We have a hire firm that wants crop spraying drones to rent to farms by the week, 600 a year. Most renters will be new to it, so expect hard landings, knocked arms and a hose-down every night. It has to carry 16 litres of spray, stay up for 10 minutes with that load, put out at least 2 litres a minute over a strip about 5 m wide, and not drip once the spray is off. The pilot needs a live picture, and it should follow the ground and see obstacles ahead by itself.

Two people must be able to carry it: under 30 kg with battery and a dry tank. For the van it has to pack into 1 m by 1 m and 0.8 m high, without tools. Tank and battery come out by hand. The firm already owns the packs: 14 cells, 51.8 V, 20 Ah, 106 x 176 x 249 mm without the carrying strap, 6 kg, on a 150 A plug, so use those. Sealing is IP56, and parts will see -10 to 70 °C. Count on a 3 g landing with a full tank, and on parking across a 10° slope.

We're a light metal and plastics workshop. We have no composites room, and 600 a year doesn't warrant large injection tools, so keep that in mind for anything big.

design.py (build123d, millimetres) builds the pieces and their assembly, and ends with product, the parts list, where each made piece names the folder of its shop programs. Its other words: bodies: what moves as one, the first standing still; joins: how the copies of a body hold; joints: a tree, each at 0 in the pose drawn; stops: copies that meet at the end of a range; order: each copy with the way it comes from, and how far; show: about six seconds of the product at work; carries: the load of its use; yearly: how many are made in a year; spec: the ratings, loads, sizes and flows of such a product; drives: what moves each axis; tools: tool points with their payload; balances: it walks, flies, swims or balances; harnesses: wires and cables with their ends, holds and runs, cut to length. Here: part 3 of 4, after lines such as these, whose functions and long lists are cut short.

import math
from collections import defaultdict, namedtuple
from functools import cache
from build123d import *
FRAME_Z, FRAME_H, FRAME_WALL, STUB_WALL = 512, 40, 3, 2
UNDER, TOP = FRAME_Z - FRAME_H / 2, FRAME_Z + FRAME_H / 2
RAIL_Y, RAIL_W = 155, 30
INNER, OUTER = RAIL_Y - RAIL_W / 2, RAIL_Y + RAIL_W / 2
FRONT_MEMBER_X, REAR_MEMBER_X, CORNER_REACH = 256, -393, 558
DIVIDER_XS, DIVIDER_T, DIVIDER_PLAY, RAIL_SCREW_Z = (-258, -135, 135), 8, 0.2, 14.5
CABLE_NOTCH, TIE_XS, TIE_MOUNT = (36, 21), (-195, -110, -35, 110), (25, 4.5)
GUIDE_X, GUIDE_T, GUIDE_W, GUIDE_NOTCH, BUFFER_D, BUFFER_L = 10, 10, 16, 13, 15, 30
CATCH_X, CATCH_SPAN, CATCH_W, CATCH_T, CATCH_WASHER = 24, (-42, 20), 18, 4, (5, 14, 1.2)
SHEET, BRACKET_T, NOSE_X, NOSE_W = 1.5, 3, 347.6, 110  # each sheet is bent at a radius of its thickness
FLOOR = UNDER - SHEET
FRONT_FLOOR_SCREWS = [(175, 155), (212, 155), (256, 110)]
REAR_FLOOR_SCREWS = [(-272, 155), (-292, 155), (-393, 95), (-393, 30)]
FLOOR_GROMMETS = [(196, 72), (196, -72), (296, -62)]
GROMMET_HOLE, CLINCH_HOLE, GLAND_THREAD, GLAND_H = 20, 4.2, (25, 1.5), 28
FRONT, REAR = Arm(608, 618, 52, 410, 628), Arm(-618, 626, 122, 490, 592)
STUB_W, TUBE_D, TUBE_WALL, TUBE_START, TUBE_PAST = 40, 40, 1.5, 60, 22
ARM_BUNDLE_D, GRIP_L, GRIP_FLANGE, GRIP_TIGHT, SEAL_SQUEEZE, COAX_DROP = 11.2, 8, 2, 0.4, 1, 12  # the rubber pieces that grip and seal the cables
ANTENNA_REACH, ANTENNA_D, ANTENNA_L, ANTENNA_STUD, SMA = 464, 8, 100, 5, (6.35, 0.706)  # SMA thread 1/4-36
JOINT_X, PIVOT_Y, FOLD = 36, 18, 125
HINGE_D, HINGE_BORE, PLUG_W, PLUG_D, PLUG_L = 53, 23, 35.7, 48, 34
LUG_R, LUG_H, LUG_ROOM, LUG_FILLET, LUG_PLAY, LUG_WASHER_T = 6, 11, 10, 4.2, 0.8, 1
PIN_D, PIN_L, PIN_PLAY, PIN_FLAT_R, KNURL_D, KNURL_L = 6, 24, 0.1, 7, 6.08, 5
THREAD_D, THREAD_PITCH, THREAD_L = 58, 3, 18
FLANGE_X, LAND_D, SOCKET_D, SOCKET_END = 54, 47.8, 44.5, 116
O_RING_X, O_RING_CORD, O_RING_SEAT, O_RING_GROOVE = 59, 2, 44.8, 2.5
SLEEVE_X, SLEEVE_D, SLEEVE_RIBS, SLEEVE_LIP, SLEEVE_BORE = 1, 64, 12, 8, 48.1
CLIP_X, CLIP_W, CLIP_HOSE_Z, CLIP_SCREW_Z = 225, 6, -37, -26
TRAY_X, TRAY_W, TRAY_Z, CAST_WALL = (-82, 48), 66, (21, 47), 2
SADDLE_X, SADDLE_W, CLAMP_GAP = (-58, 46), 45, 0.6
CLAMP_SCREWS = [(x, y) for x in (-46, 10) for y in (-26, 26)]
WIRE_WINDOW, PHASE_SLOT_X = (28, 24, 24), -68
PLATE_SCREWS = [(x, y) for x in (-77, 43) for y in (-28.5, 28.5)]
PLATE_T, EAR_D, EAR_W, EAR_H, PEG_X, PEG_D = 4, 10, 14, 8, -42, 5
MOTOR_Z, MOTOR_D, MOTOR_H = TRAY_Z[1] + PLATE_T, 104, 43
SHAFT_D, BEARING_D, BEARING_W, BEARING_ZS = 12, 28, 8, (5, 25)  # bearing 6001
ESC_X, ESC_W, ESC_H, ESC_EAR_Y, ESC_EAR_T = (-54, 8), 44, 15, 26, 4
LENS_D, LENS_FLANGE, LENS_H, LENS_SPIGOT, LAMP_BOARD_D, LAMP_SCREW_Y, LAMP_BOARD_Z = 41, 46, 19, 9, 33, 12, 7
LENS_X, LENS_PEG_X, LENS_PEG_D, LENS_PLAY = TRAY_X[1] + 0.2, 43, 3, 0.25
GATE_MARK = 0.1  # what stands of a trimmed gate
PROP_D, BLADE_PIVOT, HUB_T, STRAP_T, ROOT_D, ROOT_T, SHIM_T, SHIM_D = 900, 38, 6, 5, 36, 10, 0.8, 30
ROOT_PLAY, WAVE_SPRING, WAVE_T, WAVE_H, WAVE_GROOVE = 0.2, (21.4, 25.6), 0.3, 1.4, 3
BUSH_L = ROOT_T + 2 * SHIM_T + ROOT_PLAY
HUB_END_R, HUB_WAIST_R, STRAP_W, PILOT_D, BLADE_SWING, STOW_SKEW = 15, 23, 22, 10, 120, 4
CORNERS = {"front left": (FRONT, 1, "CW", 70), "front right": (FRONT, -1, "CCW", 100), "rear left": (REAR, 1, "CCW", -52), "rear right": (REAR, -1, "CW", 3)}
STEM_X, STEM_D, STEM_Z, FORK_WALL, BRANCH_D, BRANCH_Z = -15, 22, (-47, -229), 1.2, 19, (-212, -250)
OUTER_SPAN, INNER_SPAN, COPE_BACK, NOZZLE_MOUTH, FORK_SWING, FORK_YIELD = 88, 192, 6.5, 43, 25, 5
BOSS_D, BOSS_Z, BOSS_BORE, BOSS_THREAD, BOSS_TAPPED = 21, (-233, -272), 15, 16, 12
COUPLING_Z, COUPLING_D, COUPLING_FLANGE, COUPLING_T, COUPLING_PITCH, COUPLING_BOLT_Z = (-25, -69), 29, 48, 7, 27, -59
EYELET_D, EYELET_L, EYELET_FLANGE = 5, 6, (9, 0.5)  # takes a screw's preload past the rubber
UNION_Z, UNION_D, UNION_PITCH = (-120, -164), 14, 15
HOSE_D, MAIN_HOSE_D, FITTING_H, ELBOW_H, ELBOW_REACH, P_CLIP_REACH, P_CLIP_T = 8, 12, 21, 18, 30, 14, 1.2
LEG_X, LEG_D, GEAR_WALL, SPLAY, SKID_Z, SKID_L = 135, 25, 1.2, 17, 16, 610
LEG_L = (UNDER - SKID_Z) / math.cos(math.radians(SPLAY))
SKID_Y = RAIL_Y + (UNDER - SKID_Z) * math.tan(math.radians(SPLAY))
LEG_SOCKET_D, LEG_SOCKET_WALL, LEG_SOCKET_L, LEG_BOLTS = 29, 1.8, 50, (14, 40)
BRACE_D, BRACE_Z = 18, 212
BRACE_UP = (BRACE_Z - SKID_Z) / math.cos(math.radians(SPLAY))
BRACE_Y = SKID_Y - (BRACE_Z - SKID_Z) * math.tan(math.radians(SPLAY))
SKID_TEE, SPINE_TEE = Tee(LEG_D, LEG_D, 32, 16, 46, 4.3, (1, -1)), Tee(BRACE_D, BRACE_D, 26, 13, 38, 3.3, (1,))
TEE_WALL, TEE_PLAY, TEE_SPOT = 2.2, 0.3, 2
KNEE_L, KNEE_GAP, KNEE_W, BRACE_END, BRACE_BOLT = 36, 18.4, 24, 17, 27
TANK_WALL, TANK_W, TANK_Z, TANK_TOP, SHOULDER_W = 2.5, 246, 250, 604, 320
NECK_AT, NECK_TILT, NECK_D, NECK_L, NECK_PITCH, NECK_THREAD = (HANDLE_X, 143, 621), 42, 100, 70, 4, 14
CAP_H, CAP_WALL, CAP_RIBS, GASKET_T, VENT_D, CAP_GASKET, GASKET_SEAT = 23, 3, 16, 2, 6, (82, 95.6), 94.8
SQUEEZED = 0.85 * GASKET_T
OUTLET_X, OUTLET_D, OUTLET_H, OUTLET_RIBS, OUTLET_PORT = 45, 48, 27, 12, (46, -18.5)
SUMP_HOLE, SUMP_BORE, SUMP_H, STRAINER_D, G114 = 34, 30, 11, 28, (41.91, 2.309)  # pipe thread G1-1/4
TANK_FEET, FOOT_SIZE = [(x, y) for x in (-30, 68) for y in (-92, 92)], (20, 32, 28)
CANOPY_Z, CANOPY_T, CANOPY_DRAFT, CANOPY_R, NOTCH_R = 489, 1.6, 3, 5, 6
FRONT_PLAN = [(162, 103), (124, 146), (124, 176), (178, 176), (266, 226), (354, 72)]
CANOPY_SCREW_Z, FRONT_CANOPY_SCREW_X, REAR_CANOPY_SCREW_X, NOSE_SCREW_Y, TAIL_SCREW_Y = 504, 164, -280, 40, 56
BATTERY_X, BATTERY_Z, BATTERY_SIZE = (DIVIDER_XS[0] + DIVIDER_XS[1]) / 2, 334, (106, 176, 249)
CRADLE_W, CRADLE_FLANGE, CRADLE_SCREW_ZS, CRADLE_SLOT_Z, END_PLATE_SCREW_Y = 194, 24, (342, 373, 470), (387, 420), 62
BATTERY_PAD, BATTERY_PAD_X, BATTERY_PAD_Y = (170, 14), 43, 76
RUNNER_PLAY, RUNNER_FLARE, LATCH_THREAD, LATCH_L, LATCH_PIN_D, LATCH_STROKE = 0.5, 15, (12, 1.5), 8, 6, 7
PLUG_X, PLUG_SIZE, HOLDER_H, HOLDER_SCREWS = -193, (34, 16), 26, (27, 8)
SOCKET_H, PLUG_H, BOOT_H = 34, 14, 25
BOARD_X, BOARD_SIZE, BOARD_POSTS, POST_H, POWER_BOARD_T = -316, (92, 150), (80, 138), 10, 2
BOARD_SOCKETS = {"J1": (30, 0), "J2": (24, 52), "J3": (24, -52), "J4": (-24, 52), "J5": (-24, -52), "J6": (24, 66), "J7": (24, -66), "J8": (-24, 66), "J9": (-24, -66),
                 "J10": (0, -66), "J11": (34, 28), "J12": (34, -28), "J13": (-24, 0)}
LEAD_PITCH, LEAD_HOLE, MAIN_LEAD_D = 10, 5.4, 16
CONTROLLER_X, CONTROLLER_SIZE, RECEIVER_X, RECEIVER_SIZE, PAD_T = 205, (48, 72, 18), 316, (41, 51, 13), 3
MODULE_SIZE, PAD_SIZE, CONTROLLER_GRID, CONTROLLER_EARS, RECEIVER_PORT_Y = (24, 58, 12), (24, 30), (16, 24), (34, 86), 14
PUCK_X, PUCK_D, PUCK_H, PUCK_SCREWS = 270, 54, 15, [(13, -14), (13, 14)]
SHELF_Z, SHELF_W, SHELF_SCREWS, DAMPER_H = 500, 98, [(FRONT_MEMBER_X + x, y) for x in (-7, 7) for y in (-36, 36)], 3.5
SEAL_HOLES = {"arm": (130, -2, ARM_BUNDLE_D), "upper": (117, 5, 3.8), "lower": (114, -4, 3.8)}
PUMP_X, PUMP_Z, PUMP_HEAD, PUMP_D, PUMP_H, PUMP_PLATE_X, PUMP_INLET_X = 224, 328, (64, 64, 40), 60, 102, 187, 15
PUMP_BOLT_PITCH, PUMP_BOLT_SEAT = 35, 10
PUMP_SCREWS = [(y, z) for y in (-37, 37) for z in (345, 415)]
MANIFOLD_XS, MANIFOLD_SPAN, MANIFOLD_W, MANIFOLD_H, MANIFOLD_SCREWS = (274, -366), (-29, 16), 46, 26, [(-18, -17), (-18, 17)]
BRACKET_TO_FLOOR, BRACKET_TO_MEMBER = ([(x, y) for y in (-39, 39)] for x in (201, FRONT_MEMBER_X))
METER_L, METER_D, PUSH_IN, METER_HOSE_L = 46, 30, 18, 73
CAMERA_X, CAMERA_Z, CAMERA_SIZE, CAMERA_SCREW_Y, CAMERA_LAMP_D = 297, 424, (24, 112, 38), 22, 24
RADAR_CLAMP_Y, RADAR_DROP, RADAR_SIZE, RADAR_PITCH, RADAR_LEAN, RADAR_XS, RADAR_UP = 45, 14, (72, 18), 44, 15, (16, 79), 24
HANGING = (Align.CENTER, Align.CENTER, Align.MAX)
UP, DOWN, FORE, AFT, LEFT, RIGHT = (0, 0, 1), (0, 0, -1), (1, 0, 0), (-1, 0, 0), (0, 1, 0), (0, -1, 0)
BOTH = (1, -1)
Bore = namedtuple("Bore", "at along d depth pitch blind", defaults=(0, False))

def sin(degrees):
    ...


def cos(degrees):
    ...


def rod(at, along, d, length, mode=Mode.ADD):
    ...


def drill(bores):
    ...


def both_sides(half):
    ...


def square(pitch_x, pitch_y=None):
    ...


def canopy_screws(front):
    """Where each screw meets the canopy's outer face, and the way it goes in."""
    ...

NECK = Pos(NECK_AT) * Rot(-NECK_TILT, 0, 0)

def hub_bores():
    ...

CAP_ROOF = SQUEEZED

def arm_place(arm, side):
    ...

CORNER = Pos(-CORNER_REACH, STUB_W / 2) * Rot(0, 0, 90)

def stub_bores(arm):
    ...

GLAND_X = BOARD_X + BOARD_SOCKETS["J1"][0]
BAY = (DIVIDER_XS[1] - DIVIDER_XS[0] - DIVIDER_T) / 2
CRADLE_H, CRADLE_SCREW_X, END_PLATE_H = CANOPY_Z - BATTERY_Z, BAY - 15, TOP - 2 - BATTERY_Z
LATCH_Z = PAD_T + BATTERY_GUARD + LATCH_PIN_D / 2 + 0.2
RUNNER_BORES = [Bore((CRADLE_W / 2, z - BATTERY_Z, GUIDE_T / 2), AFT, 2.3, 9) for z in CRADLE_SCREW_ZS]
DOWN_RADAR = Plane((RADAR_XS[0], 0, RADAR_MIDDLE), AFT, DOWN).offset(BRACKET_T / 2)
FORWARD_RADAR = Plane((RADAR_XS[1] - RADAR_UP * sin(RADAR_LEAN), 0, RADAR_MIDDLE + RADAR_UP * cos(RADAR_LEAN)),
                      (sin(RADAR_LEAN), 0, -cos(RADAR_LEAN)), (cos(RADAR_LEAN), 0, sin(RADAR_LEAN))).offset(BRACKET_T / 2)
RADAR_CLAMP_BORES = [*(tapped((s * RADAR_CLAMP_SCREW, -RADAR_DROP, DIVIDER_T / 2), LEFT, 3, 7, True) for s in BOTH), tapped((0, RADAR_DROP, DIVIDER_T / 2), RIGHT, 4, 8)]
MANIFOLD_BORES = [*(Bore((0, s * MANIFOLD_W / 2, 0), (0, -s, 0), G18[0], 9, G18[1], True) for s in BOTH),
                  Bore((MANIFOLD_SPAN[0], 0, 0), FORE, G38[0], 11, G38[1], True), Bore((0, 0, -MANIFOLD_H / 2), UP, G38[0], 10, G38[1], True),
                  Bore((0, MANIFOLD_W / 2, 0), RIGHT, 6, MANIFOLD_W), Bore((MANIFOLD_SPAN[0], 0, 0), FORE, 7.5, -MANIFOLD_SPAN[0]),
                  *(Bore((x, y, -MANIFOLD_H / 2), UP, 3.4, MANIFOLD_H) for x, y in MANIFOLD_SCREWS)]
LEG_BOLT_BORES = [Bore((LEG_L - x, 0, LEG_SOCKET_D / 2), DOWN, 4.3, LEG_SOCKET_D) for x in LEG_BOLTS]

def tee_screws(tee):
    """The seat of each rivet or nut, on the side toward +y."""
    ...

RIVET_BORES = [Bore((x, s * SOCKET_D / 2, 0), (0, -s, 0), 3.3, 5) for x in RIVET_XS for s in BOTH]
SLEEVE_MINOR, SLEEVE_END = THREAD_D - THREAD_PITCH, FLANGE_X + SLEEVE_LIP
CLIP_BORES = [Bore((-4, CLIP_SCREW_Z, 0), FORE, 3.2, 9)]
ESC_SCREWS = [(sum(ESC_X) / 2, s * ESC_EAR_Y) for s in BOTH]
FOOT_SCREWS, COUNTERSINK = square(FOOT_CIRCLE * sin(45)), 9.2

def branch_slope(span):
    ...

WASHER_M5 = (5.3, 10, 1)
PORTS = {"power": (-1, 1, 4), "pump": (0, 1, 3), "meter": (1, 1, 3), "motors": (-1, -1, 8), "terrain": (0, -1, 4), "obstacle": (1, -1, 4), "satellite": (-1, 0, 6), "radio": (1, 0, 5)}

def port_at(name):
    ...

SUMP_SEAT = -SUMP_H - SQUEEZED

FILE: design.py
def make_tank_outlet():
    """A ribbed union nut, turned by hand, and the body that swivels in it, drawn as one"""
    reach, z = OUTLET_PORT
    with BuildPart() as outlet:
        rod((0, 0, -3), DOWN, OUTLET_D, OUTLET_H - 3)
        with Locations((0, 0, -3)), PolarLocations(OUTLET_D / 2, OUTLET_RIBS, 15):
            Box(4, 3, 7, align=HANGING)
        rod((0, 0, z), FORE, 16.6, reach)
        drill([Bore((0, 0, 0), DOWN, G114[0], -SUMP_SEAT), Bore((0, 0, 0), DOWN, STRAINER_D - 4, OUTLET_H - 2.5), Bore((0, 0, z), FORE, 8, reach), Bore((reach, 0, z), AFT, MAIN_HOSE_D, PUSH_IN)])
    return outlet.part


# ---------------------------------------------------------------- Where each copy lies, what holds it, and the order of assembly

places, bodies, joins, joints, stops, drives, order, sizes_of = defaultdict(list), {"frame": []}, [], [], [], [], [], {}
SCREW_KINDS = {"ISO4762": "Cap screw", "ISO7380": "Button screw", "ISO10642": "Countersunk screw", "ISO4026": "Set screw", "TAPPING": "Tapping screw"}
# Screws have thread lock, but for those near ASA, which it cracks, and those that have a lock nut or cut their own thread
OTHER_LOCKS = {"M3x8": ", nylon patch", "M3x12": ", nylon patch", "M3x14": "", "M4x30": "", "M4x35": "", "2.2x6.5": "", "2.9x9.5": ""}


def fit(piece, place, body="frame"):
    places[piece].append(place)
    bodies.setdefault(body, []).append(copy := f"{piece}-{len(places[piece])}")
    return copy


def point(place, at=(0, 0, 0)):
    return [round(c, 4) for c in (place * Pos(at)).position]


def heading(place, way=UP):
    return [round(c, 7) for c in (place * Pos(way)).position - place.position]


def put(steps, copies, way=None, travel=60):
    steps.append({"put": copies if isinstance(copies, list) else [copies], **({"from": list(way), "travel": travel} if way else {})})
    return copies


def put_group(steps, name, own_steps, way, travel):
    steps.append({"group": name, "steps": own_steps})
    put(steps, "@" + name, way, travel)


def seat(at, along, lift=0):
    """The place of a screw that goes in along a way, with its head lifted off a point."""
    return Plane(Vector(at) - Vector(along) * lift, z_dir=-Vector(along)).location


def fit_all(steps, piece, seats, body="frame", travel=20):
    """Each copy comes down its own z; those that come the same way share a step."""
    copies, ways = [fit(piece, place, body) for place in seats], defaultdict(list)
    for copy, place in zip(copies, seats):
        ways[tuple(round(c, 5) + 0.0 for c in heading(place))].append(copy)
    for way, batch in ways.items():
        put(steps, batch, way, travel)
    return copies


def screw_name(size):
    standard, numbers = size.split()
    return f"{SCREW_KINDS[standard]} {numbers}" + OTHER_LOCKS.get(numbers, ", thread lock")


def screw(steps, size, seats, body="frame"):
    sizes_of[screw_name(size)] = size
    return fit_all(steps, screw_name(size), seats, body, float(size.split("x")[1]) + 4)


def bolt(steps, length, seats, grip, body="frame"):
    screw(steps, f"ISO7380 M4x{length}", seats, body)
    fit_all(steps, "Lock nut M4", [place * seat((0, 0, -grip), UP) for place in seats], body, 13)


def screw_through_rubber(feet, body="frame"):
    fit_all(order, "Eyelet", feet, body, 12)
    screw(order, "ISO7380 M3x12", [foot * Pos(0, 0, EYELET_L + EYELET_FLANGE[1]) for foot in feet], body)


def join(kind, copies, other):
    joins.extend([copy, other, kind] for copy in (copies if isinstance(copies, list) else [copies]))


def stub_end(arm, side):
    return arm_place(arm, side) * Pos(-arm.reach, 0, 0)


def leg_place(end, side):
    return Plane((end * LEG_X, side * SKID_Y, SKID_Z), (0, -side * sin(SPLAY), cos(SPLAY)), (0, side * cos(SPLAY), sin(SPLAY))).location


LEGS = [(end, side) for side in BOTH for end in BOTH]


def weld_frame():  # TIG welds under the canopies
    rails = {1: put(order, fit("Left rail", Pos(0, RAIL_Y, FRAME_Z))), -1: fit("Right rail", Pos(0, -RAIL_Y, FRAME_Z))}
    front, rear = (fit(name, Pos(x, 0, FRAME_Z) * Rot(0, 0, 90)) for name, x in (("Front member", FRONT_MEMBER_X), ("Rear member", REAR_MEMBER_X)))
    for side in BOTH:
        fore, aft = fit("Front stub", stub_end(FRONT, side)), fit("Rear stub", stub_end(REAR, side))
        corner = fit("Rear corner", arm_place(REAR, side) * Rot(90 - 90 * side, 0, 0) * CORNER)
        for copy in [fore, aft, corner, front, rear] if side > 0 else [fore, corner, aft, rails[side]]:
            put(order, copy, UP)
        join("weld", [rails[side], front], fore)
        join("weld", [rails[side], corner], aft)
        join("weld", corner, rear)
        join("weld", put(order, [fit("Leg socket", leg_place(end, side)) for end in BOTH], DOWN), rails[side])


def screw_through_rails(*xs):
    screw(order, "ISO7380 M4x40", [seat((x, s * OUTER, FRAME_Z + k * RAIL_SCREW_Z), (0, -s, 0)) for x in xs for s in BOTH for k in BOTH])


def build_cradle():
    bay, steps = Pos(BATTERY_X, 0, BATTERY_Z), []
    cradle = put(steps, fit("Battery cradle", bay))
    latch = bay * seat((0, CRADLE_W / 2 + SHEET, LATCH_Z), RIGHT)
    put(steps, [barrel := fit("Battery latch", latch), pin := fit("Battery latch pin", latch, "battery latch")], LEFT, 30)
    fit_all(steps, "Latch nut", [latch * seat((0, 0, -SHEET), UP)])
    joints.append({"name": "battery latch", "type": "slide", "on": "frame", "moves": "battery latch", "at": point(latch), "axis": LEFT, "range": [0, LATCH_STROKE], "holds_by": [barrel, pin]})
    stops.extend({"joint": "battery latch", "at": at, "between": [pin, barrel]} for at in (0, LATCH_STROKE))
    join("glue", fit_all(steps, "Battery pad", [bay * Pos(s * BATTERY_PAD_X, 0, 0) for s in BOTH], travel=220), cradle)
    for end in BOTH:
        half = bay * Rot(0, 0, 90 - 90 * end)
        plate = put(steps, fit("Cradle end plate", half), (end, 0, 0))
        pads = [half * Plane((BAY - SHEET, s * BATTERY_PAD_Y, END_PLATE_H - BATTERY_PAD[0] / 2), LEFT, AFT).location for s in BOTH]
        join("glue", fit_all(steps, "Battery pad", pads), plate)
        for s in BOTH:
            runner = half * Plane((CRADLE_SCREW_X, 0, 0), (0, s, 0), (s, 0, 0)).offset(-GUIDE_T / 2).location
            put(steps, fit("Battery runner", runner), UP, 220)
            screw(steps, "TAPPING 2.9x9.5", [runner * seat(b.at, b.along, 2 * SHEET) for b in RUNNER_BORES])
    put_group(order, "cradle", steps, DOWN, 80)


def fit_out_frame():
    dividers = [fit(piece, Pos(0, 0, FRAME_Z) * Plane.YZ.offset(x - DIVIDER_T / 2).location) for piece, x in zip(("Rear divider", "Divider", "Divider"), DIVIDER_XS)]
    put(order, dividers, UP)
    screw_through_rails(*DIVIDER_XS)
    for s, rail in zip(BOTH, ("Left rail-1", "Right rail-1")):
        join("glue", fit_all(order, "Tie mount", [Plane((x, s * INNER, FRAME_Z), FORE, (0, -s, 0)).location for x in TIE_XS]), rail)
    build_cradle()
    for end, size in zip(BOTH, ("ISO7380 M4x14", "ISO7380 M4x8")):
        screw(order, size, [seat((BATTERY_X + end * BAY, s * END_PLATE_SCREW_Y, FRAME_Z), (end, 0, 0), SHEET) for s in BOTH])
    fit_all(order, "Tank buffer", [seat((DIVIDER_XS[1] + DIVIDER_T / 2, s * END_PLATE_SCREW_Y, FRAME_Z), AFT) for s in BOTH])
    put(order, fit("Status lamp", seat((REAR_MEMBER_X + RAIL_W / 2, 0, FRAME_Z), FORE)), FORE, 40)
    boot = SOCKET * Pos(0, 0, -SOCKET_H / 2) * Rot(180, 0, 0)
    put(order, [fit("Battery socket", SOCKET), fit("Socket boot", boot), fit("Socket dust cap", boot)], RIGHT)
    holder = Plane((PLUG_X, -OUTER, FRAME_Z), FORE, RIGHT).location
    put(order, fit("Plug holder", holder), RIGHT)
    screw(order, "ISO7380 M3x6", [holder * Pos(2 * x, 2 * y, SHEET) for x, y in square(*HOLDER_SCREWS)])


BATTERY, SOCKET = Pos(BATTERY_X, 0, BATTERY_Z + PAD_T), Pos(PLUG_X, -OUTER - PLUG_SIZE[1] / 2, FRAME_Z)
LEAD_TIE = (BATTERY_X - BAY, -82, 412)
MANIFOLDS = [Pos(x, 0, top - MANIFOLD_H / 2) * Rot(0, 0, turn) for x, top, turn in zip(MANIFOLD_XS, (FLOOR - BRACKET_T, FLOOR), (0, 180))]
MAIN_ELBOWS = [Plane(point(m, (MANIFOLD_SPAN[0], 0, 0)), LEFT, heading(m, AFT)).location for m in MANIFOLDS]
PUMP, BOARD = Pos(PUMP_X, 0, PUMP_Z), Pos(BOARD_X, 0, UNDER + POST_H)
PUMP_IN, PUMP_OUT = PUMP * Plane((PUMP_INLET_X, 0, 0), AFT, DOWN).location, PUMP * Plane((PUMP_HEAD[0] / 2, 0, PUMP_HEAD[2] / 2), UP, FORE).location
METER = MANIFOLDS[0] * Pos(0, 0, -MANIFOLD_H / 2)
CAMERA = Plane((CAMERA_X, 0, CAMERA_Z), DOWN, FORE).location
CONTROLLER, RECEIVER = Pos(CONTROLLER_X, 0, SHELF_Z + DAMPER_H), Pos(RECEIVER_X, 0, UNDER + PAD_T)
PUCK, MODULE = Pos(PUCK_X, 0, TOP + BRACKET_T), Pos(REAR_MEMBER_X + 6, 0, TOP + PAD_T)
RADARS = Pos(LEG_X, 0, BRACE_Z)


def build_manifold(k):
    steps, place = [], MANIFOLDS[k]
    put(steps, fit("Manifold", place))
    fit_all(steps, "Push-in fitting", [place * seat(b.at, b.along) for b in MANIFOLD_BORES[:2]])
    fit_all(steps, "Push-in elbow", [MAIN_ELBOWS[k]])
    put(steps, fit("Drain plug", place * seat((0, 0, -MANIFOLD_H / 2), UP)) if k else fit("Flow meter", METER), DOWN, 20)
    put_group(order, f"manifold {k + 1}", steps, DOWN, 40)
    screw(order, "ISO7380 M3x30" if k else "ISO7380 M3x35", [place * seat(b.at, b.along) for b in MANIFOLD_BORES[-2:]])


def stick(piece, place, on):
    pad = put(order, fit("Mounting pad", place * Pos(0, 0, -PAD_T)), UP)
    join("glue", [on, put(order, fit(piece, place), UP)], pad)


def fit_controller():
    steps, ears = [], [Pos(CONTROLLER_X + x, y, SHELF_Z) for x, y in square(*CONTROLLER_EARS)]
    put(steps, fit("Controller shelf", Pos(0, 0, TOP)))
    put(steps, fit("Satellite receiver", PUCK), UP)
    screw(steps, "ISO7380 M3x8", [PUCK * seat((x, y, 0), UP, BRACKET_T) for x, y in PUCK_SCREWS])
    put_group(order, "shelf", steps, UP, 60)
    screw(order, "ISO7380 M3x8", [Pos(x, y, TOP + BRACKET_T) for x, y in SHELF_SCREWS])
    steps = []
    put(steps, fit("Flight controller", CONTROLLER))
    fit_all(steps, "Controller damper", [ear * Pos(0, 0, DAMPER_H + CANOPY_T) for ear in ears])
    put_group(order, "flight controller", steps, UP, 60)
    screw_through_rubber(ears)


def fit_floors():
    steps = []
    front = put(steps, fit("Front floor", Pos(0, 0, FLOOR)))
    join("press", fit_all(steps, "Clinch nut", [seat((NOSE_X - SHEET, s * NOSE_SCREW_Y, FRAME_Z), FORE) for s in BOTH] + [Pos(x, y, UNDER) for x, y in BRACKET_TO_FLOOR]), front)
    fit_all(steps, "Cable grommet", [Pos(x, y, UNDER) for x, y in FLOOR_GROMMETS])
    put_group(order, "front floor", steps, DOWN, 60)
    steps = []
    rear = put(steps, fit("Rear floor", Pos(0, 0, FLOOR)))
    join("press", fit_all(steps, "Clinch nut", [Pos(MANIFOLD_XS[1] - x, y, UNDER) for x, y in MANIFOLD_SCREWS]), rear)
    put(steps, fit("Cable gland", Pos(GLAND_X, 0, FLOOR)), DOWN, 20)
    fit_all(steps, "Gland nut", [Pos(GLAND_X, 0, UNDER)])
    posts = [BOARD * Pos(x, y, 0) for x, y in square(*BOARD_POSTS)]
    fit_all(steps, "Board post", [p * Pos(0, 0, -POST_H) for p in posts])
    screw(steps, "ISO7380 M3x6", [p * seat((0, 0, -POST_H), UP, SHEET) for p in posts])
    put(steps, fit("Distribution board", BOARD), UP)
    screw(steps, "ISO7380 M3x6", [p * Pos(0, 0, POWER_BOARD_T) for p in posts])
    put_group(order, "rear floor", steps, DOWN, 220)
    screw(order, "ISO7380 M3x6", [seat((x, y, FLOOR), UP) for x, y in both_sides(FRONT_FLOOR_SCREWS + REAR_FLOOR_SCREWS)])
    join("glue", fit_all(order, "Tie mount", [Plane(LEAD_TIE, UP, AFT).location]), "Cradle end plate-2")

    steps = []
    put(steps, [fit("Camera", CAMERA), *(fit("Camera lamp", CAMERA * Pos(0, s * (CAMERA_SIZE[1] - CAMERA_SIZE[2]) / 2, CAMERA_SIZE[0] - 3)) for s in BOTH)])
    put(steps, fit("Nose bracket", Pos(0, 0, FLOOR)), AFT)
    screw(steps, "ISO7380 M3x8", [seat((CAMERA_X, s * CAMERA_SCREW_Y, CAMERA_Z), FORE, BRACKET_T) for s in BOTH])
    put_group(order, "camera", steps, DOWN, 60)
    for size, spots in (("ISO7380 M3x8", BRACKET_TO_MEMBER), ("ISO7380 M3x6", BRACKET_TO_FLOOR)):
        screw(order, size, [seat((x, y, FLOOR), UP, BRACKET_T) for x, y in spots])
    for k in range(2):
        build_manifold(k)

    steps = []
    put(steps, [motor := fit("Pump motor", PUMP), fit("Pump head", PUMP), rotor := fit("Pump rotor", PUMP, "pump rotor")])
    screw(steps, "ISO7380 M3x35", [PUMP * seat((x, y, PUMP_BOLT_SEAT), UP) for x, y in square(PUMP_BOLT_PITCH)])
    fit_all(steps, "Push-in elbow", [PUMP_IN, PUMP_OUT])
    riser = put(steps, fit("Meter hose", PUMP_OUT * Plane((ELBOW_REACH - PUSH_IN, 0, ELBOW_H), z_dir=FORE).location), UP, 30)
    join("press", ["Push-in elbow-4", "Flow meter-1"], riser)  # it enters the meter's collet as the pump is lifted into place
    put_group(order, "pump", steps, DOWN, 110)
    screw(order, "ISO7380 M4x8", [seat((PUMP_PLATE_X, y, z), FORE, BRACKET_T) for y, z in PUMP_SCREWS])
    joints.append({"name": "pump", "type": "hinge", "on": "frame", "moves": "pump rotor", "at": point(PUMP, (0, 0, PUMP_HEAD[2])), "axis": UP})
    drives.append({"joint": "pump", "by": [motor, rotor], "rated": 0.2, "peak": 0.4, "speed": 3000 * 6})
    stick("Radio receiver", RECEIVER, front)
    fit_controller()
    stick("Power module", MODULE, "Rear member-1")

def fit_landing_gear():
    braces, collar_grip = [], LEG_D + 2 * TEE_SPOT
    spine = put(braces, fit("Spine", Pos(0, 0, BRACE_Z) * Rot(180, 0, 0)))
    for end in BOTH:
        steps, middle = [], Plane((end * LEG_X, 0, BRACE_Z), (0, -end, 0), (-end, 0, 0)).location
        brace = put(steps, fit("Cross brace", Plane((end * LEG_X, 0, BRACE_Z), LEFT, DOWN).location))
        tee = put(steps, fit("Spine tee", middle), LEFT, BRACE_Y + 20)
        for side in BOTH:
            put(steps, fit("Brace clamp", leg_place(end, side) * Pos(BRACE_UP, 0, 0) * Rot(180, 0, 0)), (0, side, 0))
        bolt(steps, 30, [seat((end * LEG_X, side * (BRACE_Y - BRACE_BOLT), BRACE_Z), (-end, 0, 0), KNEE_W / 2) for side in BOTH], KNEE_W)
        put_group(braces, "front brace" if end > 0 else "rear brace", steps, (end, 0, 0), 60)
        for rivet, tube in zip(fit_all(braces, "Tee rivet", [middle * seat(at, RIGHT) for at in tee_screws(SPINE_TEE)]), (brace, spine)):
            joins.extend([rivet, held, "stake"] for held in (tee, tube))
    for k, (end, side) in enumerate(LEGS):
        leg = leg_place(end, side)
        put(order, fit("Leg", leg), heading(leg, AFT), LEG_L - BRACE_UP + 40)
        if not k:
            put_group(order, "braces", braces, heading(leg, AFT), BRACE_UP + 40)
        upper, lower = LEG_BOLT_BORES
        if side > 0:
            fit_all(order, "P-clip", [leg * Pos(upper.at)])
            bolt(order, 40, [leg * seat(upper.at, DOWN, 2 * P_CLIP_T)], LEG_SOCKET_D + 2 * P_CLIP_T)
        bolt(order, 35, [leg * seat(b.at, DOWN) for b in ([lower] if side > 0 else [upper, lower])], LEG_SOCKET_D)
    bolt(order, 35, [seat((end * LEG_X, side * BRACE_Y, BRACE_Z), (-end, 0, 0), collar_grip / 2) for end, side in LEGS], collar_grip)
    for side in BOTH:
        steps, up = [], heading(leg_place(0, side), FORE)
        skid = Plane((0, side * SKID_Y, SKID_Z), (-side, 0, 0), up).location
        tube = put(steps, fit("Skid", skid))
        for end in BOTH:
            put(steps, fit("Skid tee", skid * Pos(end * LEG_X, 0, 0)), heading(skid, (end, 0, 0)), SKID_L / 2)
        join("press", fit_all(steps, "Skid cap", [skid * seat((end * SKID_L / 2, 0, 0), (-end, 0, 0)) for end in BOTH], travel=40), tube)
        put_group(order, "left skid" if side > 0 else "right skid", steps, heading(skid, DOWN), 60)
        bolt(order, 35, [skid * seat((end * LEG_X, -at.Y, at.Z), LEFT) for end in BOTH for at in tee_screws(SKID_TEE)], collar_grip)

    # The radar clamps are threaded on the front brace between its tee and the brace clamps
    clamps = [RADARS * Plane.XZ.offset(s * RADAR_CLAMP_Y - DIVIDER_T / 2).location for s in BOTH]
    braces[1]["steps"][2:2] = [{"put": [fit("Radar clamp", clamp)], "from": [0, -s, 0], "travel": BRACE_Y} for s, clamp in zip(BOTH, clamps)]
    steps = []
    put(steps, fit("Radar bracket", RADARS))
    for piece, plane in (("Terrain radar", DOWN_RADAR), ("Obstacle radar", FORWARD_RADAR)):
        fit_all(steps, piece, [RADARS * plane.location])
        screw(steps, "ISO7380 M3x8", [RADARS * plane.location * seat((0, s * RADAR_PITCH / 2, 0), UP, BRACKET_T) for s in BOTH])
    put_group(order, "radars", steps, DOWN, 100)
    screw(order, "ISO7380 M3x8", [clamp * seat(b.at, b.along, BRACKET_T) for clamp in clamps for b in RADAR_CLAMP_BORES[:2]])
    screw(order, "ISO4026 M4x6", [clamp * seat((0, BRACE_D / 2, DIVIDER_T / 2), RIGHT, 6) for clamp in clamps])


def fit_antennas():
    for side in BOTH:  # the jam nut goes in through the stub's open end
        foot = arm_place(FRONT, side) * Pos(-ANTENNA_REACH, 0, -FRAME_H / 2)
        put(order, fit("Antenna", foot), DOWN, 20)
        order.append({"put": [fit("Antenna nut", foot * Pos(0, 0, STUB_WALL))], "path": [[0, 0, 8], heading(foot, (80, 0, 0))]})


MOTOR = Pos(0, 0, MOTOR_Z)
ESC = Pos(sum(ESC_X) / 2, 0, TRAY_Z[1]) * Rot(180, 0, 0)
LENS = Plane((LENS_X, 0, 0), DOWN, FORE).location


def fold_side(arm, side):
    """1 if the arm folds to its own left."""
    return side if arm is FRONT else -side


def stowed(corners, turns=0):
    """Hubs across their arms and blades along them; the rear forks lean on the legs."""
    pose = {}
    for corner in corners:
        arm, side, hand, angle = CORNERS[corner]
        pose.update({f"{corner} rotor": (360 if hand == "CCW" else -360) * turns + (side * (arm.heading + STOW_SKEW) + 90 - angle) % 360,
                     f"{corner} blade 1": 90, f"{corner} blade 2": -90, f"{corner} fork": FORK_YIELD * (arm is REAR)})
    return pose


def fit_arm(corner):
    arm, side = CORNERS[corner][:2]
    stub, body, steps = stub_end(arm, side), f"{corner} arm", []
    hinge, outward = stub * Rot(90 - 90 * fold_side(arm, side), 0, 0), heading(stub, FORE)
    socket = put(steps, fit("Hinge socket", hinge, body))
    tube = put(steps, fit("Front arm tube" if arm is FRONT else "Rear arm tube", stub, body), outward, 80)
    join("glue", tube, socket)
    fit_all(steps, "Blind rivet", [stub * seat(b.at, b.along) for b in RIVET_BORES], body)
    ring = put(steps, fit("Sleeve O-ring", stub * Plane.YZ.offset(O_RING_X).location, body), outward, arm.reach)
    join("press", put(steps, fit("Tube bush", stub * Plane.YZ.offset(arm.reach - GRIP_L / 2).location, body), outward, 40), tube)
    fit_all(steps, "Hinge washer", [hinge * seat((JOINT_X, PIVOT_Y, s * (LUG_H + LUG_PLAY - LUG_WASHER_T) / 2), (0, 0, -s)) for s in BOTH], body, 30)
    root = put(steps, fit("Hinge root", hinge), heading(stub, AFT))
    join("press", put(steps, fit("Hinge pin", hinge * Pos(JOINT_X, PIVOT_Y, -PIN_L / 2)), heading(hinge)), root)
    if arm is FRONT:
        join("press", put(steps, fit("Hinge bush", stub * Plane.YZ.offset(-PLUG_L).location), heading(stub, AFT), 20), root)
    sleeve = put(steps, fit("Lock sleeve", stub * Rot(0, 90, 0), f"{corner} sleeve"), outward, arm.reach + 20)
    clip = stub * Plane.YZ.offset(CLIP_X).location
    join("clamp", band := put(steps, fit("Hose clip", clip, body), outward, arm.reach), tube)
    screw(steps, "ISO7380 M3x14", [clip * seat(b.at, b.along) for b in CLIP_BORES], body)
    fit_all(steps, "Lock nut M3", [clip * Plane(b.at, LEFT, b.along).offset(b.depth).location for b in CLIP_BORES], body)
    put_group(order, body, steps, outward, 60)
    screw(order, "ISO4762 M4x10", [stub * seat(b.at, b.along) for b in stub_bores(REAR)])
    # The sleeve holds the arm open; the two washers, squeezed beside the lug, hold it folded with about 2 N m
    joints.append({"name": f"{corner} fold", "type": "hinge", "on": "frame", "moves": body, "at": point(hinge, (JOINT_X, PIVOT_Y, 0)), "axis": heading(hinge), "range": [0, FOLD],
                   "after": {f"{corner} lock.turn": UNSCREW, f"{corner} lock.slide": SLEEVE_TRAVEL, **stowed(CORNERS)}, "holds_by": [sleeve, root]})
    # The sleeve is a screw on the root for its first six turns, and only then slides along the arm
    joints.append({"name": f"{corner} lock", "type": "turn-slide", "on": body, "moves": f"{corner} sleeve", "at": point(stub, (FLANGE_X + SLEEVE_LIP / 2, 0, 0)), "axis": outward,
                   "range": {"slide": [0, SLEEVE_TRAVEL], "turn": [0, UNSCREW]}, "holds_by": [ring, sleeve]})
    stops.extend({"joint": f"{corner} fold", "at": angle, "between": [socket, root]} for angle in (0, FOLD))
    stops.extend({"joint": f"{corner} lock.slide", "at": at, "between": [sleeve, other]} for at, other in ((0, socket), (SLEEVE_TRAVEL, band)))
    return tube


SLEEVE_TRAVEL, UNSCREW = CLIP_X - CLIP_W / 2 - SLEEVE_END - GATE_MARK, 360 * THREAD_L / THREAD_PITCH


def rotor_place(corner):
    arm, side, _, angle = CORNERS[corner]
    return Pos(arm.x, side * arm.y, FRAME_Z + MOTOR_Z) * Rot(0, 0, angle)


def fit_motor(corner, tube):
    tip, body, rotor = arm_place(*CORNERS[corner][:2]), f"{corner} arm", f"{corner} rotor"
    motor, spun, steps = tip * MOTOR, rotor_place(corner), []
    fixed = [fit(piece, motor, body) for piece in ("Motor stator", "Motor winding", "Motor carrier")] + [fit("Motor bearing outer ring", motor * Pos(0, 0, z), body) for z in BEARING_ZS]
    moving = [fit(piece, spun, rotor) for piece in ("Motor magnets", "Motor flux ring", "Motor bell", "Motor shaft")] + [fit("Motor bearing inner ring", spun * Pos(0, 0, z), rotor) for z in BEARING_ZS]
    put(steps, [*fixed, *moving, fit("Motor shaft retainer", spun * Pos(0, 0, BEARING_ZS[0]), rotor)])
    put(steps, fit("Motor plate", tip * Pos(0, 0, TRAY_Z[1]), body), DOWN)
    screw(steps, "ISO10642 M4x12", [tip * seat((x, y, TRAY_Z[1] + 0.12), UP) for x, y in FOOT_SCREWS], body)
    put(steps, fit("Speed controller", tip * ESC, body), DOWN)  # on heat-conducting paste: plate and base, in the rotor's wash, are its heat sink
    screw(steps, "ISO4762 M3x8", [tip * seat((x, y, TRAY_Z[1]), UP, ESC_EAR_T) for x, y in ESC_SCREWS], body)
    base = put(steps, fit("Motor base", tip, body), DOWN)
    screw(steps, "ISO4762 M3x8", [tip * seat((x, y, TRAY_Z[1]), UP, 4) for x, y in PLATE_SCREWS], body)
    put_group(order, f"{corner} motor", steps, UP, 60)
    joints.append({"name": rotor, "type": "hinge", "on": body, "moves": rotor, "at": point(motor, (0, 0, 19)), "axis": UP})
    drives.append({"joint": rotor, "by": [fixed[0], moving[0]], "rated": 5, "peak": 9, "speed": 3500 * 6})

    steps = []
    lens = put(steps, fit("Lamp lens", tip * LENS, body))
    put(steps, fit("Lamp board", tip * LENS * Pos(0, 0, LAMP_BOARD_Z), body), heading(tip, AFT), 30)
    screw(steps, "TAPPING 2.2x6.5", [tip * LENS * seat((0, s * LAMP_SCREW_Y, LAMP_BOARD_Z), UP) for s in BOTH], body)
    put_group(order, f"{corner} lamp", steps, heading(tip, FORE), 30)
    cap = put(order, fit("Clamp cap", tip, body), DOWN)
    screw(order, "ISO4762 M4x20", [tip * seat((x, y, -CLAMP_GAP), UP, EAR_H) for x, y in CLAMP_SCREWS], body)
    join("clamp", [base, cap], tube)
    join("glue", lens, base)


def union_place(arm, side):
    return arm_place(arm, side) * Pos(STEM_X, -fold_side(arm, side) * (STEM_D + UNION_D) / 2, UNION_Z[0])


def nozzle_places(arm, side):
    return [arm_place(arm, side) * Pos(STEM_X, 0, 0) * Rot(0, 0, turn) * Pos(span, 0, BOSS_Z[1]) for turn, span in ((0, OUTER_SPAN), (180, INNER_SPAN))]


def fit_fork(corner):
    arm, side = CORNERS[corner][:2]
    axis, on, body, steps = arm_place(arm, side) * Pos(STEM_X, 0, 0), f"{corner} arm", f"{corner} fork", []
    coupling = put(order, fit("Fork coupling", axis, on), DOWN)
    screw_through_rubber([axis * seat((x, y, COUPLING_Z[0]), UP) for x, y in square(COUPLING_PITCH)], on)
    stem = put(steps, fit("Fork stem", axis * Rot(0, 90, 0), body))
    for piece, turn, span, nozzle in zip(("Outer branch", "Inner branch"), (0, 180), (OUTER_SPAN, INNER_SPAN), nozzle_places(arm, side)):
        branch = put(steps, fit(piece, axis * Pos(0, 0, BRANCH_Z[0]) * Rot(0, 0, turn) * Rot(0, branch_slope(span), 0), body), heading(nozzle, FORE))
        join("weld", [stem, put(steps, fit("Nozzle boss", nozzle, body), heading(nozzle, FORE))], branch)
    join("press", fit_all(steps, "Stem plug", [axis * seat((0, 0, STEM_Z[1]), UP)], body), stem)
    put(steps, [fit("Nozzle fitting", nozzle, body) for nozzle in nozzle_places(arm, side)], DOWN, 50)
    for nozzle in nozzle_places(arm, side):  # each tip is turned in its cap until its fan lies across the line of flight
        put(steps, [fit("Nozzle body", nozzle, body), fit("Nozzle cap", nozzle, body), fit("Nozzle tip", Pos(nozzle.position), body)], DOWN, 30)
    away = -fold_side(arm, side)
    union = put(steps, fit("Y union", union_place(arm, side), body), heading(axis, (0, away, 0)))
    steps.append({"put": [tie := fit("Union tie", axis * Pos(0, 0, UNION_Z[0] - 13) * Rot(0, 0, 90 * away), body)], "in_place": "tied"})
    join("tie", [union, stem], tie)
    put_group(order, body, steps, DOWN, 40)
    bolt(order, 35, [axis * seat((0, -away * COUPLING_D / 2, COUPLING_BOLT_Z), (0, away, 0))], COUPLING_D, body)  # a cross pin: its lock nut is only run up snug
    join("press", stem, coupling)
    # The rubber bends every way, not about one axis
    joints.append({"name": body, "type": "hinge", "on": on, "moves": body, "at": point(axis, (0, 0, (COUPLING_Z[0] - COUPLING_T + STEM_Z[0]) / 2)), "axis": heading(axis, (away, 0, 0)),
                   "range": [-FORK_SWING, FORK_SWING], "flexes": coupling})


def fit_propeller(corner):
    hub, rotor, hand, steps = rotor_place(corner) * Pos(0, 0, MOTOR_H), f"{corner} rotor", CORNERS[corner][2], []
    pivots = [hub * Rot(0, 0, turn) * Pos(BLADE_PIVOT, 0, HUB_T) for turn in (0, 180)]
    plate = put(steps, fit("Propeller hub", hub, rotor))
    join("press", put(steps, [fit("Blade bush", pivot, rotor) for pivot in pivots], DOWN, 30), plate)
    put_group(order, f"{corner} hub", steps, UP, 60)
    screw(order, "ISO4762 M4x12", [hub * Pos(b.at) for b in hub_bores()[:4]], rotor)
    fit_all(order, "Wave spring", [pivot * Pos(0, 0, ROOT_PLAY - WAVE_H) for pivot in pivots], rotor, 30)
    fit_all(order, "Friction washer", [pivot * Pos(0, 0, ROOT_PLAY) for pivot in pivots], rotor, 30)
    for k, pivot in enumerate(pivots, 1):  # the spring in the hub's groove presses the blade up against the top washer
        name, middle = f"{corner} blade {k}", pivot * Pos(0, 0, BUSH_L - SHIM_T - ROOT_T / 2)
        steps = []
        core = put(steps, fit(f"Blade core {hand}", middle, name))
        join("overmould", copy := put(steps, fit(f"Propeller blade {hand}", middle, name), UP), core)
        put_group(order, name, steps, UP, 60)
        over = put(order, fit("Friction washer", middle * Pos(0, 0, ROOT_T / 2), rotor), UP)
        joints.append({"name": name, "type": "hinge", "on": rotor, "moves": name, "at": point(middle), "axis": UP, "range": [-BLADE_SWING, BLADE_SWING], "holds_by": [over, copy]})
    put(order, fit("Hub strap", hub * Pos(0, 0, HUB_T + BUSH_L), rotor), UP)
    fit_all(order, "Washer M5", [p * Pos(0, 0, BUSH_L + STRAP_T) for p in pivots], rotor)
    screw(order, "ISO4762 M5x12", [p * Pos(0, 0, BUSH_L + STRAP_T + WASHER_M5[2]) for p in pivots], rotor)


def stub_plug_place(arm, side):
    return arm_place(arm, side) * Plane((-arm.root, 0, 0), UP, AFT).location


def seal_cable_ways():
    for k, side in enumerate(BOTH, 1):
        for arm, name in ((FRONT, "Front stub"), (REAR, "Rear stub")):
            join("press", fit_all(order, f"{name} plug", [stub_plug_place(arm, side)], travel=12), f"{name}-{k}")
        seal = put(order, fit("Cable seal", Plane((DIVIDER_XS[0], 0, FRAME_Z), (0, side, 0), (side, 0, 0)).location), FORE, 12)
        join("glue", seal, "Rear divider-1")
    y, z, _ = SEAL_HOLES["lower"]
    join("press", fit_all(order, "Bay vent", [seat((DIVIDER_XS[0] + GRIP_L / 2, -y, FRAME_Z + z), AFT)], travel=12), seal)


def close_canopies():
    seals = (("Front", Pos(FRONT_PLAN[0][0] + 1, 0, UNDER), "Front floor-1"), ("Rear", Pos(0, 0, TOP), "Rear divider-1"))
    for front, (name, place, on) in zip((True, False), seals):
        join("glue", put(order, fit(f"{name} canopy seal", place), UP), on)
        steps = []
        put(steps, fit(f"{name} canopy", Pos(0, 0, CANOPY_Z)))
        fit_all(steps, "Canopy grommet", [seat(*s) for s in canopy_screws(front)])
        put_group(order, f"{name.lower()} canopy", steps, UP, 140)
        end = NOSE_X if front else REAR_MEMBER_X - RAIL_W / 2
        screw_through_rubber([seat((end, y, z) if way[0] else (x, -way[1] * OUTER, z), way) for (x, y, z), way in canopy_screws(front)])


def fit_tank_catch(pivot, name):
    """It turns on an eyelet between two squeezed washers, which keep it where it is set."""
    room, thick = (EYELET_L - CATCH_T) / 2, CATCH_WASHER[2]
    upper = put(order, fit("Catch washer", pivot * Pos(0, 0, (room - thick) / 2)), DOWN, 20)
    catch = put(order, fit("Tank catch", pivot * Pos(0, 0, room), name), heading(pivot, FORE))
    put(order, fit("Catch washer", pivot * Pos(0, 0, EYELET_L - (room + thick) / 2)), DOWN, 20)
    screw_through_rubber([pivot])
    joints.append({"name": name, "type": "hinge", "on": "frame", "moves": name, "at": point(pivot, (0, 0, EYELET_L / 2)), "axis": UP, "holds_by": [upper, catch]})


def load_tank_and_battery():
    for s in BOTH:
        put(order, fit("Tank guide", Plane((GUIDE_X, s * INNER, FRAME_Z), (0, -s, 0), (-s, 0, 0)).offset(-GUIDE_T / 2).location), (0, -s, 0), 30)
    screw_through_rails(GUIDE_X)
    steps, outlet = [], Pos(OUTLET_X, 0, TANK_Z)
    tank = put(steps, fit("Tank", Location()))
    join("weld", put(steps, [fit("Tank foot", Pos(x, y, TANK_Z)) for x, y in TANK_FEET], DOWN), tank)  # hot-plate welds
    join("weld", put(steps, fit("Neck ring", NECK), heading(NECK), 20), tank)
    join("weld", put(steps, fit("Sump boss", outlet), DOWN), tank)
    put(steps, fit("Outlet gasket", outlet * Pos(0, 0, SUMP_SEAT)), DOWN)
    join("press", *put(steps, [fit("Tank strainer", outlet), fit("Tank outlet", outlet)], DOWN))
    put_group(order, "tank", steps, UP, 420)
    join("rests", ["Left rail-1", "Right rail-1"], tank)
    for s, name in zip(BOTH, ("left tank catch", "right tank catch")):
        fit_tank_catch(Plane((CATCH_X, s * RAIL_Y, UNDER), (0, s, 0), DOWN).location, name)
    steps = []
    put(steps, cap := fit("Filler cap", NECK, "filler cap"))
    join("snap", put(steps, fit("Vent valve", NECK * Pos(0, 0, CAP_ROOF + CAP_WALL), "filler cap"), heading(NECK), 20), cap)
    join("press", put(steps, fit("Cap gasket", NECK * Pos(0, 0, SQUEEZED - GASKET_T), "filler cap"), heading(NECK, DOWN), 40), cap)
    put_group(order, "filler cap", steps, heading(NECK), 40)
    joints.append({"name": "filler cap", "type": "screw", "on": "frame", "moves": "filler cap", "at": point(NECK, (0, 0, -NECK_THREAD / 2)), "axis": heading(NECK), "pitch": NECK_PITCH,
                   "range": [0, 360 * NECK_THREAD / NECK_PITCH], "comes_out": True})
    battery = put(order, fit("Battery", BATTERY), UP, 300)
    order[-1]["aside"] = {"Battery latch pin-1": [0, LATCH_STROKE, 0]}  # let go, the pin springs in over the battery's bottom guard
    for pad in ("Battery pad-1", "Battery pad-2"):
        join("rests", battery, pad)
    plug = SOCKET * Pos(0, 0, SOCKET_H / 2)
    join("press", put(order, [fit("Battery plug", plug), fit("Plug boot", plug * Pos(0, 0, PLUG_H))], UP, 30)[0], "Battery socket-1")  # held by its sprung contacts and pulled by hand


weld_frame()
fit_out_frame()
fit_floors()
fit_landing_gear()
fit_antennas()
for corner in CORNERS:
    fit_motor(corner, fit_arm(corner))
    fit_fork(corner)
seal_cable_ways()
close_canopies()
for corner in CORNERS:
    fit_propeller(corner)
load_tank_and_battery()


# ---------------------------------------------------------------- Wires and hoses
#   The flight controller keeps the four throttles together under the plug's 150 A (1.35 times the loaded 42 kg); the battery's own board cuts a short circuit.
#   Four speed controllers, 23.5 A each, and 75 A for seconds on one at a time, on XT90; each drives its motor by three phases, and its lamp with 12 V, 0.03 A.
#   Pump with its own driver, 1.2 A, on XT30 behind a 3 A fuse. Power module, 0.4 A, on XT30 behind a 2 A fuse.
# 5 V from the power module, 0.6 A: flight controller, and from it satellite receiver, flow meter and status lamp.
# 12 V from the power module, 0.9 A, through the flight controller: both radars (CAN), radio receiver, and from it the camera.
# The trunk cable carries the four throttle signals, the status lamp's drive and the battery's voltage. There are no brakes or encoders.

harnesses = []
BOARD_COPY = "Distribution board-1"
GROMMET_ZS = (FLOOR - 14, UNDER + 14)


def wire_end(on, by, place, at, out, row=None, **more):
    return {"on": on, "by": by, "at": point(place, at), "out": heading(place, out), **({"row": heading(place, row)} if row else {}), **more}


def on_board(ref, **more):
    return {"board": BOARD_COPY, "ref": ref, "keyed": "labels", **more}


def over_socket(ref, high, x=0, y=0):
    return point(BOARD, (BOARD_SOCKETS[ref][0] + x, BOARD_SOCKETS[ref][1] + y, high))


def port(name):
    return wire_end("Flight controller-1", f"M8 {PORTS[name][2]}", CONTROLLER, port_at(name), UP, FORE, keyed="labels")


def over_port(name, high, x=0, y=0):
    return point(CONTROLLER * Pos(x, y, high), port_at(name))


def tie(on, place, at, along):
    return {"tie": on, "at": point(place, at), "along": heading(place, along)}


def gripped(by, place, at, along):
    return {"by": by, "at": point(place, at), "along": heading(place, along)}


def harness(name, after, ends, runs, holds=None, **conductors):
    harnesses.append({"name": name, "after": after, "ends": ends, "holds": holds or {}, "runs": runs, **conductors})


def cable(kind, d, start, finish, cores):
    colours = ("red", "black", "white", "yellow", "green", "blue", "brown", "grey")
    return {"kind": kind, "d": d, "from": start, "to": finish, "cores": [[net, str(k), str(k), colour, amps] for k, ((net, amps), colour) in enumerate(zip(cores, colours), 1)]}


def pair(plus, start, finish, size, amps, pins=(1, 2), colour="red"):
    return [[net, f"{start}.{pin}", f"{finish}.{pin}", f"{size} {shade} silicone", amps] for net, pin, shade in zip((plus, "GND"), pins, (colour, "black"))]


def rail_ties(side, d, z):
    """A bundle's tie on each mount inside the rail."""
    return {f"t{k}": tie(f"Tie mount-{k + len(TIE_XS) * (side < 0)}", Location(), (x, side * (INNER - TIE_MOUNT[1] - d / 2), FRAME_Z + z), AFT) for k, x in enumerate(TIE_XS, 1)}


def in_seal(side, hole):
    y, z, _ = SEAL_HOLES[hole]
    return {"seal": gripped(f"Cable seal-{1 + (side < 0)}", Location(), (DIVIDER_XS[0], side * y, FRAME_Z + z), AFT)}


def bracket_tie(y, z):
    return {"bar": tie("Nose bracket-1", Location(), (PUMP_PLATE_X + 3.5, y, z), UP)}


ALONG_RAIL = ["t4", TIE_XS[3] - TIE_XS[2] + 0.5, "t3", TIE_XS[2] - TIE_XS[1] + 0.5, "t2", TIE_XS[1] - TIE_XS[0] + 0.5, "t1"]
XT = (2, 1)  # an XT plug's plus and minus
ESC_LEADS, FOLD_SLACK = [(-2.8, 0), (2.8, 0), (-0.7, 3.6), (0.7, 3.6)], 36


def wire_arm(k, corner):
    arm, side = CORNERS[corner][:2]
    tip, esc, front, level = arm_place(arm, side), f"Speed controller-{k}", arm is FRONT, TRAY_Z[1] - ESC_H / 2
    power, signal = f"J{k + 1}", f"J{k + 5}"
    # Between its two grips the bundle lies in two long turns in the tube: the fold draws on them, and they take the slack back
    coil = [point(tip, (-30 - 0.35 * a, 11.5 * sin(a), 11.5 * cos(a))) for a in range(0, 721, 45)]
    knuckle = [point(tip, (x - arm.reach, 0, 0)) for x in (TUBE_START, JOINT_X, 0)]
    grip = arm.reach + PLUG_L - GRIP_L / 2 if front else arm.root + GRIP_FLANGE - GRIP_L / 2
    way = [82, point(tip, (27, 0, 32)), point(tip, (32, 0, 18)), point(tip, (22, 0, 2)), "bush", grip + FOLD_SLACK, *coil, *knuckle]
    holds = {"bush": gripped(f"Tube bush-{k}", tip, (0, 0, 0), AFT),
             "plug": gripped(f"{'Front' if front else 'Rear'} stub plug-{1 + (side < 0)}", stub_plug_place(arm, side), (0, 0, GRIP_FLANGE - GRIP_L / 2), UP),
             "y": {"at": over_socket(power, 52, *((2, side * 30) if front else (22, side * 22))), "along": [0, -side, 0] if front else [-0.7, -side * 0.7, 0]}}
    if front:
        way += ["hinge", arm.root - grip - 1, "plug", 135, [196, side * 102, FRAME_Z + 2], [166, side * 116, FRAME_Z - 2], *ALONG_RAIL, 65, "seal", 86, [-286, side * 116, FRAME_Z + 18]]
        holds.update(hinge=gripped(f"Hinge bush-{k}", tip, (-grip, 0, 0), AFT), **rail_ties(side, ARM_BUNDLE_D, -4), **in_seal(side, "arm"))
    else:
        way += ["plug", 81, [-296, side * 98, FRAME_Z + 18]]
    harness(f"{corner} arm", f"@{corner} motor",
            {"esc": wire_end(esc, "lead", tip, (ESC_X[1], 0, level), FORE, LEFT, pins={str(n): point(tip, (ESC_X[1], y, level + z)) for n, (y, z) in enumerate(ESC_LEADS, 1)}),
             "power": on_board(power, fitted_in_place=True), "signal": on_board(signal, fitted_in_place=True)},
            [{"via": ["esc", *way, "y"], "cover": "braid"}, ["y", 42, "power"], {"via": ["y", 50, "signal"], "cover": "twisted"}], holds,
            wires=[*pair("VBAT", "esc", "power", "AWG10", 23.5, XT), [f"PWM{k}", "esc.3", "signal.1", "AWG26 white silicone", 0.01], ["GND", "esc.4", "signal.2", "AWG26 black silicone", 0.01]])
    harness(f"{corner} phases", esc,
            {"esc": wire_end(esc, "solder", tip, (ESC_X[0], 0, level - 4), AFT, LEFT, pitch=6), "motor": wire_end(f"Motor carrier-{k}", "lead", tip, (PHASE_SLOT_X - 1, 0, MOTOR_Z), DOWN, LEFT, pitch=6)},
            [["esc", 24.5, "motor"]], wires=[[phase, f"esc.{n}", f"motor.{n}", "AWG10 black silicone", 38] for n, phase in enumerate("UVW", 1)])
    harness(f"{corner} lamp", f"@{corner} motor", {"esc": wire_end(esc, "lead", tip, (ESC_X[1], 16, level), FORE, LEFT, pitch=1.5), "lamp": {"board": f"Lamp board-{k}", "ref": "J1"}},
            [["esc", 110, point(tip, (34, 20, 38)), point(tip, (20, 18, 28)), point(tip, (27, 9, 22)), point(tip, (27, 11, -8)), "lamp"]], wires=pair("+12V", "esc", "lamp", "AWG26", 0.03))


def wire_battery():
    def leads(start, finish):
        return pair("VBAT", start, finish, "16 mm2", 96)

    harness("Battery lead", "Battery plug-1",
            {"pack": wire_end("Battery-1", "lead", BATTERY, (PLUG_X - BATTERY_X, -72, BATTERY_SIZE[2]), UP, FORE, pitch=LEAD_PITCH),
             "plug": wire_end("Plug boot-1", "solder", SOCKET, (0, 0, SOCKET_H / 2 + PLUG_H + BOOT_H), UP, FORE, pitch=LEAD_PITCH)},
            [{"via": ["pack", 192, [PLUG_X, -122, 640], "plug"], "cover": "conduit 19"}], wires=leads("pack", "plug"))
    # Soldered to the board on the bench, and to the socket once the floor is in
    harness("Main lead", BOARD_COPY,
            {"inlet": wire_end("Socket boot-1", "solder", SOCKET, (0, 0, -SOCKET_H / 2 - BOOT_H), DOWN, FORE, pitch=LEAD_PITCH, after="@rear floor"), "board": on_board("J1", out=DOWN)},
            [{"via": ["inlet", 175, [PLUG_X - 18, -160, 408], "tie", 115, "gland"], "cover": "braid"}, ["gland", 37, "board"]],
            {"tie": tie(f"Tie mount-{2 * len(TIE_XS) + 1}", Pos(LEAD_TIE), (-TIE_MOUNT[1] - MAIN_LEAD_D / 2, 0, 0), LEFT), "gland": gripped("Cable gland-1", Pos(GLAND_X, 0, FLOOR), (0, 0, 4 - GLAND_H), UP)},
            wires=leads("inlet", "board"))
